**Product**
A single-use centrifugal ultrafiltration concentrator for samples up to 6 mL. The first release has a 100 kDa cut-off.

**Who needs it, and why**
Protein laboratories concentrate or desalt watery samples in the centrifuges they already own. Samples are scarce. A device that runs dry, or hides the last drops, loses days of work.

**Goals and targets**
- Take 6 mL with at least 5 mm of free height below the rim.
- Concentrate 6 mL at least 100-fold.
- Stop by itself with at least 15 µL left, however long it is spun, in both rotor types.
- Give up the concentrate to a 200 µL pipette tip.
- Offer at least 2 cm² of open membrane.
- Hold all 6 mL of filtrate. Users empty and refit the device by hand, with at most 20 N; it must not fall apart when lifted by its top.
- Show the remaining volume within 10%.
- Open quickly with gloves on, without a jerk that could spill the sample. No vacuum may hold the sample back.

**Must fit**
- Rotors and racks for 15 mL conical tubes: round holes of 17.2 to 17.5 mm, at a pitch of 24 mm or more. Nothing in a hole sets which way a tube faces.
- Closed length at most 125 mm; width above the hole at most 23.5 mm.

**Duty and environment**
- 4,000 g in swinging buckets (tip at 190 mm radius); 6,000 g in fixed-angle rotors of 25 to 45 degrees (tip at 125 mm).
- Samples up to 1.2 g/mL, pH 1 to 9, 4 to 40 °C. Rinsing with 70% ethanol. Not sterile, not autoclaved, not reused.

**Volume and cost**
- 1,000,000 a year.
- A mid-priced consumable: the cost of every part and assembly step counts.

**Maker**
A laboratory plastics company with a toolroom, moulding, extrusion, printing, welding, clean assembly and packing. It buys films, filter media, elastomers, machined parts and metalwork from outside.

**Design reasoning**

**What the spin does**

The sample column sets the pressure. Six millilitres in a bore that fits the hole stands about 52 mm above the bottom of the filter. In the swinging rotor, 4,000 g at 190 mm gives ω² = 206,500 /s². With the filter's lower edge at 129 mm radius and the liquid surface at 77 mm, ½ × 1,200 × 206,500 × (0.129² − 0.077²) is about 13 bar. The 45 degree rotor at 6,000 g gives the same. I design for 15 bar.

Weight is the second load. The filled upper part weighs about 15 g, or roughly 750 N if all of it felt 5,100 g. That is an upper bound, since the acceleration is already below 5,000 g at the collar and falls toward the cap. The whole device, 12 g dry plus 7.2 g of liquid, has its centre about 59 mm above the tip once the filtrate has run down. In the swinging rotor that gives 0.0192 × 4,000 × 9.81 × 131/190 = 520 N on the tip.

**Where to put 2 cm² of membrane**

The obvious layout is a flat disc across the bottom of the reservoir. Even a 17.2 mm cylinder with 1.05 mm walls leaves only 15.1 mm, or 1.8 cm², before any seal rim. Retained protein would also pack straight onto it, and it would spin dry.

An upright membrane is washed along its face and can end above a closed pocket. A single sheet on the axis could have about 10 mm of open width, so it needs 20 mm of height for 2 cm². Two sheets facing each other need less height, and their pressure loads balance. I choose two, each over a window 8.6 x 14.9 mm. With rounded corners and one corner closed, they give 2.42 cm².

Each sheet leans 1.5 degrees from the axis, so the channel between them narrows downward from 5.3 to 4.5 mm and the spin sweeps retained matter along the faces.

**Holding the sheets against 15 bar**

Each window pushes outward with 1.5 MPa × 121 mm² = 180 N. Two separate backing plates would need fasteners or welds for that force. A closed ring carries it in its own wall, so I slide one sleeve over the chamber from below. Over the windows' height its two sides, 0.8 mm thick at the thinnest, see at most 180 / (2 × 0.8 × 14.9) = 8 MPa of direct tension. Bending adds to this; I estimate up to 27 MPa in the rounded corners, still to be tested.

Behind each sheet is a 1.3 mm wall with five drain grooves. They are 0.6 mm wide, so the membrane bridges them. A rib ties each wall to the ring.

The lean also makes the sleeve a wedge. It squeezes the 0.25 mm sheet by 0.08 mm, and the squeeze builds up only over the last 3 mm of travel (0.08 / tan 1.5°), so the sleeve does not scrub the whole sheet. Each sheet is first heat-sealed to a flat rim about 1 mm wide. Two 0.15 mm beads on the body snap into the sleeve's collar and keep the wedge tight when the tube is pulled off.

**Stopping before dry**

The windows end above the chamber floor. The pocket below them is 8.3 mm wide, 2.4 mm thick and about 1.5 mm deep on average: 30 µL. Its floor slopes to the axis, where a pipette tip arrives through a 4 mm passage.

An angled rotor tilts the liquid, and a plain sill would let most of the pocket out. I close the lower corner of each window on the scale side with a sloping dam, 2.8 mm wide and 5.4 mm high. With the scale facing outward I estimate 24 to 28 µL kept.

The same tilt traps sample in the funnel. A surface drains only if it leans less from the tube's axis than the rotor angle does. The funnel floor leans 70 degrees, so I cut a gutter at 24 degrees from its scale side into the throat. That just serves a 25 degree rotor.

**Tube, plug and cap**

The filtrate tube holds 6.4 mL below the sleeve. It needs to come off by hand, and a thread would add turns and tooling, so the sleeve's lower end is a 16 mm plug with three long ribs. They stand about 0.11 mm over the tube's bore, on the diameter, just inside the mouth, and fade to nothing at their feet. Three ribs bend the mouth slightly three-cornered, which takes less force than stretching a full ring. I estimate 11 N to pull and 13 N to push. Spinning seats this joint: the body's shoulder stands on the collar and the collar on the tube's rim, 44 mm² at 17 MPa.

Filtrate displaces air, which rises through the sleeve's hollows and leaves by two notches in the collar's top.

A push-on cap lets go with a jerk that can spill the sample, so the cap screws on, over 6 mm of thread. At 1.5 mm pitch a single start takes four turns; two starts take two. A plug lip, 0.14 mm over the neck's bore on the diameter, keeps sample out of the thread. A 0.4 mm vent on the axis prevents a vacuum. Surface tension holds back 4 × 0.072 / 0.0004 = 720 Pa, about 70 mm of water. That is not a seal, so the device stays upright.

**Materials and moulding**

Body, sleeve and tube are polycarbonate: clear, and yielding near 60 MPa. Polypropylene is cloudy and yields at about half that, which leaves too little margin at the tube's tip. The cap can be opaque and wants a soft lip, so it is medical polypropylene.

At a million a year all four are injection moulded:
- **Body:** two mould halves part down the scale, forming windows, ticks and thread; a long core draws out of the mouth. The gate is under the pocket, so no weld line crosses the dead stop.
- **Sleeve:** everything runs along the draw except two shallow snap grooves, and the collar strips off those.
- **Tube:** a polished two-plate mould, gated in the thick tip.
- **Cap:** an unscrewing core.

The polyethersulfone membrane is bought die-cut, 10.7 x 17.1 mm with clipped corners.

**Assembly**

Body on a mandrel; scale numbers pad-printed; membranes laid in their 0.1 mm seats, skin inward, and heat-sealed; sleeve pressed on from below until the collar meets the shoulder and the beads snap; air leak test; tube pushed on; cap screwed on.

**Check against the brief**

- **6 mL with 5 mm free:** met, 7.8 mm.
- **100-fold:** met in swinging buckets, about 200-fold. In angled rotors the estimate is 24 to 28 µL, or 33 µL at 25 degrees with a full load, where risen filtrate stops the flow; to be tested, scale outward. Turned sideways or backward, up to about 140 µL may stay unconcentrated in the funnel, so the target can be missed there. Before release the funnel must be made to drain from every side, leaning less than 25 degrees from the axis all round; the height this takes has to be worked out against the 125 mm limit.
- **At least 15 µL left:** met in swinging buckets. In angled rotors it depends on the scale facing outward. Turned 30 degrees I expect only 10 to 12 µL, backward 3 to 5 µL, and sideways almost none, because a window then faces outward. Missed in those positions, and the instructions cannot carry it alone, since nothing in a hole sets which way the scale faces. Before release the pocket must become a deeper, narrower well that keeps at least 15 µL in any position, within the 60 µL that 100-fold allows. At 25 degrees a round well 2.4 mm wide needs about 6 mm of depth for that; how a pipette tip, which thickens upward, still reaches its floor through the 4 mm passage has to be worked out. The model still has the pocket and the funnel described above; neither this change nor the funnel's is in it yet. 
- **Pipette recovery:** not shown yet; the pocket's floor is 61 mm below the rim, on the axis. A common 200 µL tip is about 50 mm long, so the pipette's nose must follow it some 11 mm into the 14.9 mm bore; to be tried with the usual pipettes.
- **2 cm²:** met, 2.42 cm².
- **6 mL of filtrate:** met upright, 6.4 mL. In a 25 degree rotor it climbs 7.1 / tan 25° = 15 mm up the outer side, to about 73 mm, and the tube's rim is at 74.4 mm; whether that joint stays dry is to be tested.
- **20 N by hand, no falling apart:** 11 and 13 N estimated; to be tested.
- **Volume within 10%:** the moulded ticks, worked from the inside shape, are within 5%. The lowest stands at 0.1 mL, so the final 30 µL cannot be read off: missed there. A question for the buyer: may the volume below 0.1 mL be measured in the pipette instead? The numbers are pad-printed, 1 to 5 beside their ticks and 0.1 to 0.5 above theirs, since the narrow chamber has no room beside them; the model leaves the ink out. Whether the lower ones survive the sleeve's push is to be tested.
- **Opening with gloves:** two turns, without a jerk, since the 4.4 mm lip is out of the neck while the 6 mm thread still holds the cap; the torque, an estimated 220 N mm, is to be tested.
- **No vacuum:** met by the vent; even wetted shut it holds back only 720 Pa, against 13 bar on the sample.
- **Hole, length, width:** met. The widest point below the cap is 17.0 mm, leaving 0.1 mm a side in the tightest hole; 122 mm long; cap 22.2 mm.
- **Speed ratings:** to be tested. The tip's wall sees 22 MPa, but on a hard flat seat its 3.5 mm end face would bear 54 MPa, close to yield. A conical seat shares that load; for flat seats the end face must be made wider before release. The collar is also highly stressed, an estimated 51 MPa, for the moment the beads pass.
- **pH, temperature, ethanol:** polycarbonate suits the range; ethanol on stressed parts and on the printed numbers is to be tested.
- **Cost:** not costed; every part and assembly step has to be priced before release.

design.py (build123d, millimetres) builds the pieces and their assembly, and ends with product, the parts list, where each made piece names the folder of its shop programs. Its other words: bodies: what moves as one, the first standing still; joins: how the copies of a body hold; joints: a tree, each at 0 in the pose drawn; holds_by: the pair that keeps a setting, or hand, or load; flexible: thin and springy; stops: copies that meet at the end of a range; order: each copy with the way it comes from, and how far; show: about six seconds of the product at work; stands: false if it is held, hung or bolted down; comes_out: pulls right out; tube: a soft hose that may be pinched shut; yearly: how many are made in a year; spec: the ratings, loads, sizes and flows of such a product.

FILE: design.py
"""Centrifugal ultrafiltration concentrator, 6 mL, with two upright membranes."""
from math import degrees, radians, sqrt, tan

from build123d import *


# Heights are measured from the tube's tip; tube, sleeve and body share that origin.
LENGTH = 122
WALL = 1.05
DRAFT = 0.5
SLOPE = tan(radians(DRAFT))
ROOT_ROUND = 0.5  # inside corners

# Filtrate tube: goes into the 17.2 to 17.5 hole of a rotor for 15 mL conical tubes ("tube 15")
TUBE_D, TUBE_H = 16.5, 74.4
CONE_H, CONE_BLEND = 23.2, 6
TIP_D, TIP_END_D, TIP_H, TIP_ROUND = 5.8, 4.8, 2.3, 0.8
TIP_WALL = 2  # the cone's wall thickens toward the tip, on which the whole load stands in the spin
MOUTH_D = TUBE_D - 2 * WALL
LEAD_IN, LEAD_IN_H = 0.15, 0.6

# Sleeve: a closed ring, wedged on the body's chamber and snapped in its collar; it fits either way round
# The collar stands on the tube's rim and carries the body's shoulder
COLLAR_D, COLLAR_FOOT_D, COLLAR_H = 17, 16.6, 3.4
COLLAR_LIP_H, COLLAR_LIP = 0.6, 0.1
PLUG_D, PLUG_L = 14.2, 16
NOSE, NOSE_H = 0.4, 1  # leads the plug into the tube
SEAT_ANGLE = 1.5  # the collar's top is dished, and the shoulder coned to match
SHOULDER_Z, FOOT_Z = TUBE_H + COLLAR_H, TUBE_H - PLUG_L
PLUG_RIBS, PLUG_RIB_ARC = 3, 10  # they spring the tube's mouth three-cornered and keep the tube from rocking
TUBE_GRIP = 0.12  # ribs over the tube's bore at its mouth, on the diameter, falling to none at their feet
SOCKET_D = PLUG_D - 2 * WALL  # its round ends back the chamber's posts
SOCKET_W, SOCKET_ROUND = 11.2, 0.35  # along the backing walls, at the foot
BEAD, BEAD_Z, BEAD_ARC = 0.15, 76.6, 24  # snap bead on each end of the chamber, as high as the closed collar springs
BEAD_RAMP, BEAD_LAND, BEAD_CATCH, BEAD_PLAY = 0.8, 0.2, 0.1, 0.05
GROOVES, GROOVE_PITCH, GROOVE_W = 5, 1.6, 0.6  # half-round drains, so narrow that the membrane and its seal bridge them
BACKING_T, HOLLOW_ROUND, HOLLOW_DRAFT = 1.3, 0.5, 0.6  # grooved wall, and the hollows behind it
BLEED_X, BLEED_Y, BLEED_W, BLEED_H = 4.8, 1.5, 1, 0.6  # air bleeds from two of the hollows

# Body: neck, reservoir, and a flat chamber with two windows over a pocket
CAP_TOP = 1.2
RIM_Z = LENGTH - CAP_TOP
BODY_D = 17  # at the rim; the reservoir's outside follows the draft of its bore
BORE_D = BODY_D - 2 * WALL
SEAM_W, SEAM_H = 0.2, 0.05  # the mould's parting line, down the scale and down the back
FLARE_H = 3  # the mouth leads the cap's lip in and leaves its root free to bend
FUNNEL_Z, FUNNEL_TOP_Z, FUNNEL_ROUND = 79.4, 82, 2
THREAD_D, PITCH, STARTS, TURNS, RUN_OUT = 18, 1.5, 2, 2, 1
THREAD_L = STARTS * PITCH * TURNS
CHAMBER_T, WEDGE = 4.4, 1.5  # across the seal lands at the foot; lean of each flat
CHANNEL_W, SILL_T = 8.3, 1.05  # at the sills
POCKET_Z, POCKET_V, SILL_Z = 59.5, 0.3, 61.2  # dead stop of 30 uL in a swinging bucket; its floor slopes to the axis
WINDOW_W, WINDOW_H, WINDOW_ROUND, WINDOW_DRAFT = 8.6, 14.9, 1.5, 1  # two windows give 2.4 cm2
HEAD_Z = SILL_Z + WINDOW_H
DAM_W, DAM_H = 2.8, 5.4  # closes each window's front corner: keeps 25 uL in an angle rotor, scale outward
GUTTER_Z, GUTTER_TOP_Z, GUTTER_LEAN = 77, 82.5, 24  # on the dams' side: drains the funnel in rotors of 25 degrees or more
GUTTER_D, GUTTER_TOP_D = 2.4, 3.4  # round-bottomed, and opening toward the mouth
PASSAGE_D, PASSAGE_MOUTH_D = 4, 5.4  # takes a 200 uL pipette tip down to the windows' head
TICK_W, TICK_DEPTH = 0.35, 0.2
FINE_TICKS, FINE_TICK_END = (63.3, 65.9, 68.3, 73), 1.3  # 0.1, 0.2, 0.3 and 0.5 mL
ML_TICKS, ML_TICK_START, ML_TICK_END = (82.7, 88.9, 95.1, 101.1, 107.1), 3, 3.7  # 1 to 5 mL, true to this bore

# Membrane: laid in a shallow seat, skin inward, heat-sealed round its window and pinched by the sleeve
MEMBRANE_W, MEMBRANE_L, MEMBRANE_T, MEMBRANE_CLIP = 10.7, 17.1, 0.25, 1.5  # with its backing; corners clipped
MEMBRANE_Z = SILL_Z + WINDOW_H / 2
RECESS, RECESS_PLAY = 0.1, 0.1  # the seat's ends and corners locate the sheet and shield its edge from the sleeve
PINCH = 0.08  # a third of its thickness

# Cap: vented, so that no vacuum holds the sample back; its lip keeps the sample out of the thread in an angle rotor
CAP_D, CAP_H, CAP_DRAFT, CAP_ROUND = 22.2, 11.8, 0.6, 1.2
CAP_Z, CEILING = LENGTH - CAP_H, CAP_H - CAP_TOP
BAND_H, BAND_STEP = 1.1, 0.05
CAP_RIBS, CAP_RIB_D, CAP_RIB_H, CAP_RIB_TOP = 32, 1.5, 0.4, 10.6
SKIRT_D = 19  # clears the thread
VENT_D, VENT_ROOT_D = 0.4, 1.2  # a pinhole: it holds back 70 mm of water
LIP_H, LIP_LAND, LIP_T, LIP_NOSE = 4.4, 3.6, 0.7, 0.3  # plug seal: it enters before the rim lands on the ceiling
LIP_GRIP = 0.14  # over the neck's bore, on the diameter


def radius(d, at, z):
    """Radius at height z of a drafted round that is d across at height `at` and narrows downward."""
    return d / 2 - (at - z) * SLOPE


def flat(z):
    """Distance of the chamber's seal lands from the axis at height z."""
    return CHAMBER_T / 2 + (z - FOOT_Z) * tan(radians(WEDGE))


def seat(r):
    """Height of the seat between collar and shoulder at radius r."""
    return SHOULDER_Z - (COLLAR_D / 2 - r) * tan(radians(SEAT_ANGLE))


def corner(sketch, x, y):
    return sketch.vertices().sort_by_distance((x, y, 0))[0]


def both_sides(half):
    """An outline from its right half."""
    return [*half, *[(-x, y) for x, y in reversed(half) if x]]


def wedge(offset, top=SHOULDER_Z):
    """The slab between the chamber's flats, each moved out by offset."""
    with BuildPart() as slab:
        with BuildSketch(Plane.XZ):
            Polygon(*both_sides([(flat(z) + offset, z) for z in (FOOT_Z, top)]), align=None)
        extrude(amount=COLLAR_D / 2, both=True)
    return slab.part


def chamber():
    """The body's lower end: a drafted round with two leaning flats."""
    with BuildPart() as form:
        with Locations((0, 0, FOOT_Z)):
            Cone(radius(SOCKET_D, TUBE_H, FOOT_Z), radius(SOCKET_D, TUBE_H, SHOULDER_Z), SHOULDER_Z - FOOT_Z, align=None)
        add(wedge(RECESS), mode=Mode.INTERSECT)
    return form.part


def seal_plane():
    """The right-hand seal land, at the middle of its window; x points up along it."""
    lean = tan(radians(WEDGE))
    return Plane((flat(MEMBRANE_Z), 0, MEMBRANE_Z), x_dir=(lean, 0, 1), z_dir=(1, 0, -lean))


def beads(play=0):
    """The chamber's two snap beads, ramp below and catch above; with play, their grooves in the collar."""
    r, top, low = radius(SOCKET_D, TUBE_H, BEAD_Z), BEAD_Z + play, BEAD_Z - BEAD_LAND - play
    arc = BEAD_ARC + 2 * degrees(play / r)
    with BuildPart() as bead:
        with BuildSketch(Plane.XZ):
            Polygon((r - BEAD, low - 2 * BEAD_RAMP), (r + BEAD, low), (r + BEAD, top), (r - BEAD, top + 2 * BEAD_CATCH), align=None)
        revolve(revolution_arc=arc)
    return [Rot(0, 0, end - arc / 2) * bead.part for end in (90, 270)]


def tick(z, r, start, end):
    """A tick on the front of a round of radius r; from x = end it runs out along the mould's pull."""
    floor = r - TICK_DEPTH
    with BuildPart() as mark:
        with BuildSketch(Plane.XY.offset(z)):
            with Locations((start, -sqrt(floor**2 - end**2))):
                Rectangle(2 * r, WALL, align=(Align.MIN, Align.MAX))
            Circle(floor, mode=Mode.SUBTRACT)
        extrude(amount=TICK_W / 2, both=True)
    return mark.part


def make_tube():
    knee, land = radius(TUBE_D, TUBE_H, CONE_H), TUBE_H - LEAD_IN_H
    with BuildPart() as tube:
        with BuildSketch(Plane.XZ) as section:
            Polygon((0, 0), (TIP_END_D / 2, 0), (TIP_D / 2, TIP_H), (knee, CONE_H), (TUBE_D / 2, TUBE_H),
                    (MOUTH_D / 2 + LEAD_IN, TUBE_H), (radius(MOUTH_D, TUBE_H, land), land),
                    (knee - WALL, CONE_H), (TIP_D / 2 - TIP_WALL, TIP_H), (0, TIP_H), align=None)
            fillet([corner(section, knee, CONE_H), corner(section, knee - WALL, CONE_H)], CONE_BLEND)
            fillet(corner(section, TIP_END_D / 2, 0), TIP_ROUND)
            fillet(corner(section, TIP_D / 2 - TIP_WALL, TIP_H), ROOT_ROUND)
        revolve()
    return tube.part


def socket():
    """The chamber's seat in the sleeve; its round corners clear the membranes' edges."""
    with BuildPart() as form:
        for z in (FOOT_Z, SHOULDER_Z):
            across = 2 * (flat(z) + MEMBRANE_T - PINCH)
            with BuildSketch(Plane.XY.offset(z)):
                Circle(radius(SOCKET_D, TUBE_H, z))
                Rectangle(across - 2 * SOCKET_ROUND, PLUG_D, mode=Mode.INTERSECT)
                RectangleRounded(across, 2 * radius(SOCKET_W, FOOT_Z, z), SOCKET_ROUND)
        loft()
    return form.part


def sleeve_hollow():
    """One of the four hollows between backing wall, middle rib and ring; its core draws downward."""
    with BuildPart() as hollow:
        for z in (FOOT_Z, SHOULDER_Z):
            draft = (z - FOOT_Z) * tan(radians(HOLLOW_DRAFT))
            with BuildSketch(Plane.XY.offset(z)) as section:
                Circle(radius(SOCKET_D, TUBE_H, FOOT_Z) - draft)
                with Locations((flat(z) + MEMBRANE_T - PINCH + BACKING_T, WALL / 2 + draft)):
                    Rectangle(PLUG_D, PLUG_D, align=Align.MIN, mode=Mode.INTERSECT)
                fillet(section.vertices(), HOLLOW_ROUND)
        loft()
    return hollow.part


def air_bleeds():
    with BuildPart() as bleeds:
        with PolarLocations(0, 2), Locations((BLEED_X, BLEED_Y, SHOULDER_Z)):
            Box(COLLAR_D / 2, BLEED_W, BLEED_H, align=(Align.MIN, Align.CENTER, Align.MAX))
    return bleeds.part


def make_sleeve():
    lip_z, nose_z = SHOULDER_Z - COLLAR_LIP_H, FOOT_Z + NOSE_H
    nose_r = radius(PLUG_D, TUBE_H, nose_z)
    with BuildPart() as rib:
        with BuildSketch(Plane.XZ):
            Polygon((nose_r - NOSE, TUBE_H), (nose_r - NOSE, nose_z), (radius(MOUTH_D, TUBE_H, nose_z + NOSE_H), nose_z + NOSE_H),
                    ((MOUTH_D + TUBE_GRIP) / 2, TUBE_H), align=None)
        revolve(revolution_arc=PLUG_RIB_ARC)
    with BuildPart() as groove:
        with BuildSketch(Plane.XY.offset(FOOT_Z)):
            with Locations((flat(FOOT_Z) + MEMBRANE_T - PINCH, 0)):
                Circle(GROOVE_W / 2)
        extrude(amount=PLUG_L + 2 * COLLAR_H, dir=(tan(radians(WEDGE)), 0, 1))
    with BuildPart() as sleeve:
        with BuildSketch(Plane.XZ):
            Polygon((0, FOOT_Z), (nose_r - NOSE, FOOT_Z), (nose_r, nose_z), (PLUG_D / 2, TUBE_H),
                    (COLLAR_FOOT_D / 2, TUBE_H), (COLLAR_D / 2 - COLLAR_LIP, lip_z), (COLLAR_D / 2, lip_z),
                    (COLLAR_D / 2, SHOULDER_Z), (0, seat(0)), align=None)
        revolve()
        with PolarLocations(0, PLUG_RIBS, -PLUG_RIB_ARC / 2):
            add(rib.part)
        add([socket(), *beads(BEAD_PLAY), air_bleeds()], mode=Mode.SUBTRACT)
        with PolarLocations(0, 2), GridLocations(0, GROOVE_PITCH, 1, GROOVES):
            add(groove.part, mode=Mode.SUBTRACT)
        hollow = sleeve_hollow()
        with PolarLocations(0, 2):
            add([hollow, hollow.mirror(Plane.XZ)], mode=Mode.SUBTRACT)
    return sleeve.part


def sample_room():
    """Reservoir, funnel, throat, pipette passage, gutter and dead-stop pocket."""
    floor_r, flare_z, passage_z = radius(BORE_D, RIM_Z, FUNNEL_TOP_Z), RIM_Z - FLARE_H, HEAD_Z - ROOT_ROUND
    with BuildPart() as room:
        with BuildSketch(Plane.YZ) as channel:
            side = [(radius(CHANNEL_W, SILL_Z, z), z) for z in (POCKET_Z + POCKET_V, FUNNEL_TOP_Z)]
            Polygon(*both_sides([(0, POCKET_Z), *side]), align=None)
            fillet(channel.vertices().group_by(Axis.Y)[1], ROOT_ROUND)
        extrude(amount=CHAMBER_T, both=True)
        add(wedge(-SILL_T, top=FUNNEL_TOP_Z), mode=Mode.INTERSECT)
        with BuildSketch(Plane.XZ) as section:
            Polygon((0, FUNNEL_Z), (floor_r, FUNNEL_TOP_Z), (radius(BORE_D, RIM_Z, flare_z), flare_z),
                    (BORE_D / 2 + LEAD_IN, RIM_Z), (0, RIM_Z), align=None)
            fillet(corner(section, floor_r, FUNNEL_TOP_Z), FUNNEL_ROUND)
        revolve()
        with BuildSketch(Plane.XZ):
            Polygon((0, passage_z), (PASSAGE_D / 2, passage_z), (radius(PASSAGE_D, passage_z, SHOULDER_Z), SHOULDER_Z),
                    (PASSAGE_MOUTH_D / 2, FUNNEL_TOP_Z), (0, FUNNEL_TOP_Z), align=None)
        revolve()
        for z, d in ((HEAD_Z, GUTTER_D), (GUTTER_TOP_Z, GUTTER_TOP_D)):
            front = radius(CHANNEL_W, SILL_Z, GUTTER_Z) + (z - GUTTER_Z) * tan(radians(GUTTER_LEAN))
            with BuildSketch(Plane.XY.offset(z)):
                with Locations((0, d / 2 - front)):
                    Circle(d / 2)
        loft()
    return room.part


def window():
    """The right-hand window and the membrane's seat round it."""
    half, run_out = WINDOW_W / 2, MEMBRANE_CLIP / 2
    with BuildPart() as opening:
        with BuildSketch(Plane.YZ) as outline:
            Polygon((DAM_W - half, SILL_Z), (half, SILL_Z), (half, HEAD_Z), (-half, HEAD_Z), (-half, SILL_Z + DAM_H), align=None)
            fillet(outline.vertices(), WINDOW_ROUND)
        extrude(amount=CHAMBER_T, taper=-WINDOW_DRAFT)
        add(wedge(-SILL_T), mode=Mode.SUBTRACT)
        with BuildSketch(seal_plane()) as recess:
            Rectangle(MEMBRANE_L + 2 * RECESS_PLAY, MEMBRANE_W + 2 * run_out)
            chamfer(recess.vertices(), MEMBRANE_CLIP + run_out)
        extrude(amount=MEMBRANE_T)
    return opening.part


def make_body():
    neck_z, shoulder_r = RIM_Z - THREAD_L, radius(BODY_D, RIM_Z, SHOULDER_Z)
    with BuildPart() as seam:
        with BuildSketch(Plane.XY.offset(SHOULDER_Z)):
            with Locations((0, shoulder_r + SEAM_H - SEAM_W / 2)):
                Circle(SEAM_W / 2)
        extrude(amount=CAP_Z - SHOULDER_Z, dir=(0, SLOPE, 1))
    with BuildPart() as body:
        with BuildSketch(Plane.XZ):
            Polygon((0, seat(0)), (shoulder_r, seat(shoulder_r)),
                    (radius(BODY_D, RIM_Z, neck_z - RUN_OUT), neck_z - RUN_OUT), (THREAD_D / 2, neck_z),
                    (THREAD_D / 2, RIM_Z), (0, RIM_Z), align=None)
        revolve()
        add([chamber(), *beads(), seam.part, seam.part.mirror(Plane.XZ)])
        add(sample_room(), mode=Mode.SUBTRACT)
        add([window(), window().mirror(Plane.YZ)], mode=Mode.SUBTRACT)
        ml_ticks = [tick(z, radius(BODY_D, RIM_Z, z), ML_TICK_START, ML_TICK_END) for z in ML_TICKS]
        fine_ticks = [tick(z, radius(SOCKET_D, TUBE_H, z), -CHAMBER_T, FINE_TICK_END) for z in FINE_TICKS]
        add([*ml_ticks, ml_ticks[0].mirror(Plane.YZ), *fine_ticks], mode=Mode.SUBTRACT)
    return body.part


def make_membrane():
    with BuildPart() as membrane:
        with BuildSketch() as outline:
            Rectangle(MEMBRANE_L, MEMBRANE_W)
            chamfer(outline.vertices(), MEMBRANE_CLIP)
        extrude(amount=MEMBRANE_T)
    return membrane.part


def make_cap():
    skirt_r = CAP_D / 2 - BAND_STEP - CAP_RIB_H
    top_r = skirt_r - (CAP_H - BAND_H) * tan(radians(CAP_DRAFT))
    thread_z, lip_r = CEILING - THREAD_L, (BORE_D + LIP_GRIP) / 2
    with BuildPart() as rib:
        with Locations(Location((skirt_r + CAP_RIB_H - CAP_RIB_D / 2, 0, BAND_H / 2), (0, -CAP_DRAFT, 0))):
            Cylinder(CAP_RIB_D / 2, CAP_RIB_TOP - BAND_H / 2, rotation=(0, 0, 180), align=(Align.CENTER, Align.CENTER, Align.MIN))
        fillet(rib.edges().sort_by(Axis.Z)[-1], CAP_RIB_D / 2 - BAND_STEP)
    with BuildPart() as cap:
        with BuildSketch(Plane.XZ) as section:
            Polygon((SKIRT_D / 2, 0), (CAP_D / 2, 0), (CAP_D / 2, BAND_H), (skirt_r, BAND_H), (top_r, CAP_H),
                    (VENT_D / 2, CAP_H), (VENT_ROOT_D / 2, CEILING), (lip_r - LIP_T - LEAD_IN, CEILING),
                    (lip_r - LIP_T, CEILING - LIP_H), (lip_r - LIP_NOSE, CEILING - LIP_H),
                    (lip_r - LIP_LAND * SLOPE, CEILING - LIP_LAND), (lip_r, CEILING),
                    (THREAD_D / 2, CEILING), (THREAD_D / 2, thread_z), align=None)
            fillet(corner(section, top_r, CAP_H), CAP_ROUND)
            fillet(corner(section, lip_r - LIP_T - LEAD_IN, CEILING), ROOT_ROUND)
        revolve()
        with PolarLocations(0, CAP_RIBS):
            add(rib.part)
    return cap.part


NECK_THREAD = {"male": True, "d": THREAD_D, "pitch": PITCH, "starts": STARTS, "from": [0, 0, RIM_Z], "to": [0, 0, RIM_Z - THREAD_L]}
CAP_THREAD = {"male": False, "d": THREAD_D, "pitch": PITCH, "starts": STARTS, "from": [0, 0, CEILING - THREAD_L], "to": [0, 0, CEILING]}

if __name__ == "__main__":
    membrane = make_membrane()
    assembly = Compound(children=[
        Location() * make_tube(),  # Filtrate tube-1
        Location() * make_sleeve(),  # Sleeve-1
        Location() * make_body(),  # Body-1
        *[Rot(0, 0, side) * seal_plane().location * membrane for side in (0, 180)],  # Membrane
        Location((0, 0, CAP_Z)) * make_cap(),  # Cap-1
    ])

OPEN, OUT = 360 * TURNS, 25  # the cap is off its thread; the plug is clear of the tube
CAP_GRIP, BODY_GRIP = [CAP_D / 2, 0, CAP_Z + CAP_H / 2], [BODY_D / 2, 0, ML_TICKS[2]]
product = {
    "name": "Centrifugal concentrator, 6 mL",
    "yearly": 1000000,
    "pieces": {
        "Filtrate tube": {"folder": "tube", "material": "PC", "finish": "clear"},
        "Sleeve": {"folder": "sleeve", "material": "PC", "finish": "clear"},
        "Body": {"folder": "body", "material": "PC", "finish": "clear", "threads": [NECK_THREAD]},
        "Membrane": {"bought": f"polyethersulfone ultrafiltration membrane, 100 kDa, die-cut {MEMBRANE_W} x {MEMBRANE_L} x {MEMBRANE_T}",
                     "material": "PES", "finish": "white plastic", "grams": 0.02, "flexible": True},
        "Cap": {"folder": "cap", "material": "PP medical", "finish": "white plastic", "threads": [CAP_THREAD]},
    },
    "bodies": {"tube": ["Filtrate tube-1"], "filter": ["Body-1", "Sleeve-1", "Membrane-1", "Membrane-2"], "cap": ["Cap-1"]},
    "joins": [["Membrane-1", "Body-1", "weld"], ["Membrane-2", "Body-1", "weld"], ["Sleeve-1", "Body-1", "snap"]],
    "joints": [
        {"name": "plug", "type": "turn-slide", "on": "tube", "moves": "filter", "at": [0, 0, TUBE_H], "axis": [0, 0, 1],
         "range": [0, OUT], "comes_out": True, "holds_by": ["Sleeve-1", "Filtrate tube-1"]},
        {"name": "cap", "type": "screw", "on": "filter", "moves": "cap", "at": [0, 0, RIM_Z], "axis": [0, 0, 1],
         "pitch": STARTS * PITCH, "range": [0, OPEN], "comes_out": True, "holds_by": ["Cap-1", "Body-1"]},
    ],
    "stops": [{"joint": "plug.slide", "at": 0, "between": ["Sleeve-1", "Filtrate tube-1"]},
              {"joint": "cap", "at": 0, "between": ["Cap-1", "Body-1"]}],
    "order": [
        {"put": ["Body-1"]},
        {"put": ["Membrane-1"], "from": [1, 0, 0], "travel": 10},
        {"put": ["Membrane-2"], "from": [-1, 0, 0], "travel": 10},
        {"put": ["Sleeve-1"], "from": [0, 0, -1], "travel": 25},
        {"put": ["Filtrate tube-1"], "from": [0, 0, -1], "travel": 25},
        {"put": ["Cap-1"], "from": [0, 0, 1], "travel": 15},
    ],
    "show": [{"move": {"cap": OPEN}, "seconds": 1.5}, {"move": {"cap": 0}, "seconds": 1.5},
             {"move": {"plug.slide": OUT, "plug.turn": 60}, "seconds": 1.5},
             {"move": {"plug.slide": 0, "plug.turn": 0}, "seconds": 1.5}],
    "stands": False,
    "spec": {
        "size": [CAP_D, CAP_D, LENGTH],
        "mates": [["Filtrate tube-1", "tube 15"]],
        "wetted": ["Body-1", "Membrane-1", "Membrane-2", "Cap-1", "Sleeve-1", "Filtrate tube-1"],
        "meets": ["water", "ethanol"], "range_c": [4, 40], "rcf": 6000, "grams": 12,
        # Rated 6000 g in an angle rotor and 4000 g in a swinging bucket. Upper bounds for both, with 6 mL at 1.2 g/mL:
        # the filled filter on the tube's rim, the whole on the tube's tip, and the sample's pressure at the membranes
        "loads": [{"on": "Sleeve-1", "newtons": 750, "way": [0, 0, -1], "at": [0, 0, SHOULDER_Z]},
                  {"on": "Filtrate tube-1", "newtons": 520, "way": [0, 0, 1], "at": [0, 0, 0]},
                  {"in": "Body-1", "bar": 15}],
        "flows": [
            {"of": "water", "in": [0, 0, CAP_Z], "out": [0, 0, SILL_Z - 0.5], "bore": 2},
            {"of": "water", "in": [flat(MEMBRANE_Z) + MEMBRANE_T + GROOVE_W / 6, 0, MEMBRANE_Z], "out": [0, 0, 2 * TIP_H]},
            {"of": "air", "in": [0, 0, CONE_H], "out": [COLLAR_D / 2 - 1, BLEED_Y, SHOULDER_Z - BLEED_H / 2]},
        ],
        "acts": [
            {"act": "lift", "mate": "bench", "grip": "Filtrate tube-1", "at": [TUBE_D / 2, 0, FOOT_Z],
             "curve": [[0, 0.1], [100, 0.1]], "source": "worked"},
            {"act": "screw cap open", "joint": "cap", "from": 0, "to": OPEN, "grip": "Cap-1", "at": CAP_GRIP,
             "hold": "Body-1", "by": [["Cap-1", "Body-1"]],
             "curve": [[0, 0], [3, 220], [20, 140], [70, 120], [200, 3], [OPEN, 2]], "source": "worked"},
            {"act": "screw cap close", "joint": "cap", "from": OPEN, "to": 0, "grip": "Cap-1", "at": CAP_GRIP,
             "hold": "Body-1", "by": [["Cap-1", "Body-1"]],
             "curve": [[OPEN, 2], [200, 3], [70, 130], [20, 150], [0, 350]], "source": "worked"},
            {"act": "tube from hole", "mate": "tube 15 hole", "grip": "Cap-1", "at": CAP_GRIP,
             "curve": [[0, 0.3], [5, 0.16], [100, 0.16]], "source": "worked"},
            {"act": "pull filter out of tube", "joint": "plug.slide", "from": 0, "to": OUT, "grip": "Body-1", "at": BODY_GRIP,
             "hold": "Filtrate tube-1", "by": [["Sleeve-1", "Filtrate tube-1"]],
             "curve": [[0, 0], [0.1, 11], [1, 7], [3, 2], [4.5, 0.1], [OUT, 0.1]], "source": "worked"},
            {"act": "push filter into tube", "joint": "plug.slide", "from": OUT, "to": 0, "grip": "Body-1", "at": BODY_GRIP,
             "hold": "Filtrate tube-1", "by": [["Sleeve-1", "Filtrate tube-1"]],
             "curve": [[OUT, -0.1], [4.5, -0.1], [3, 2], [1, 8], [0, 13]], "source": "worked"},
        ],
    },
}
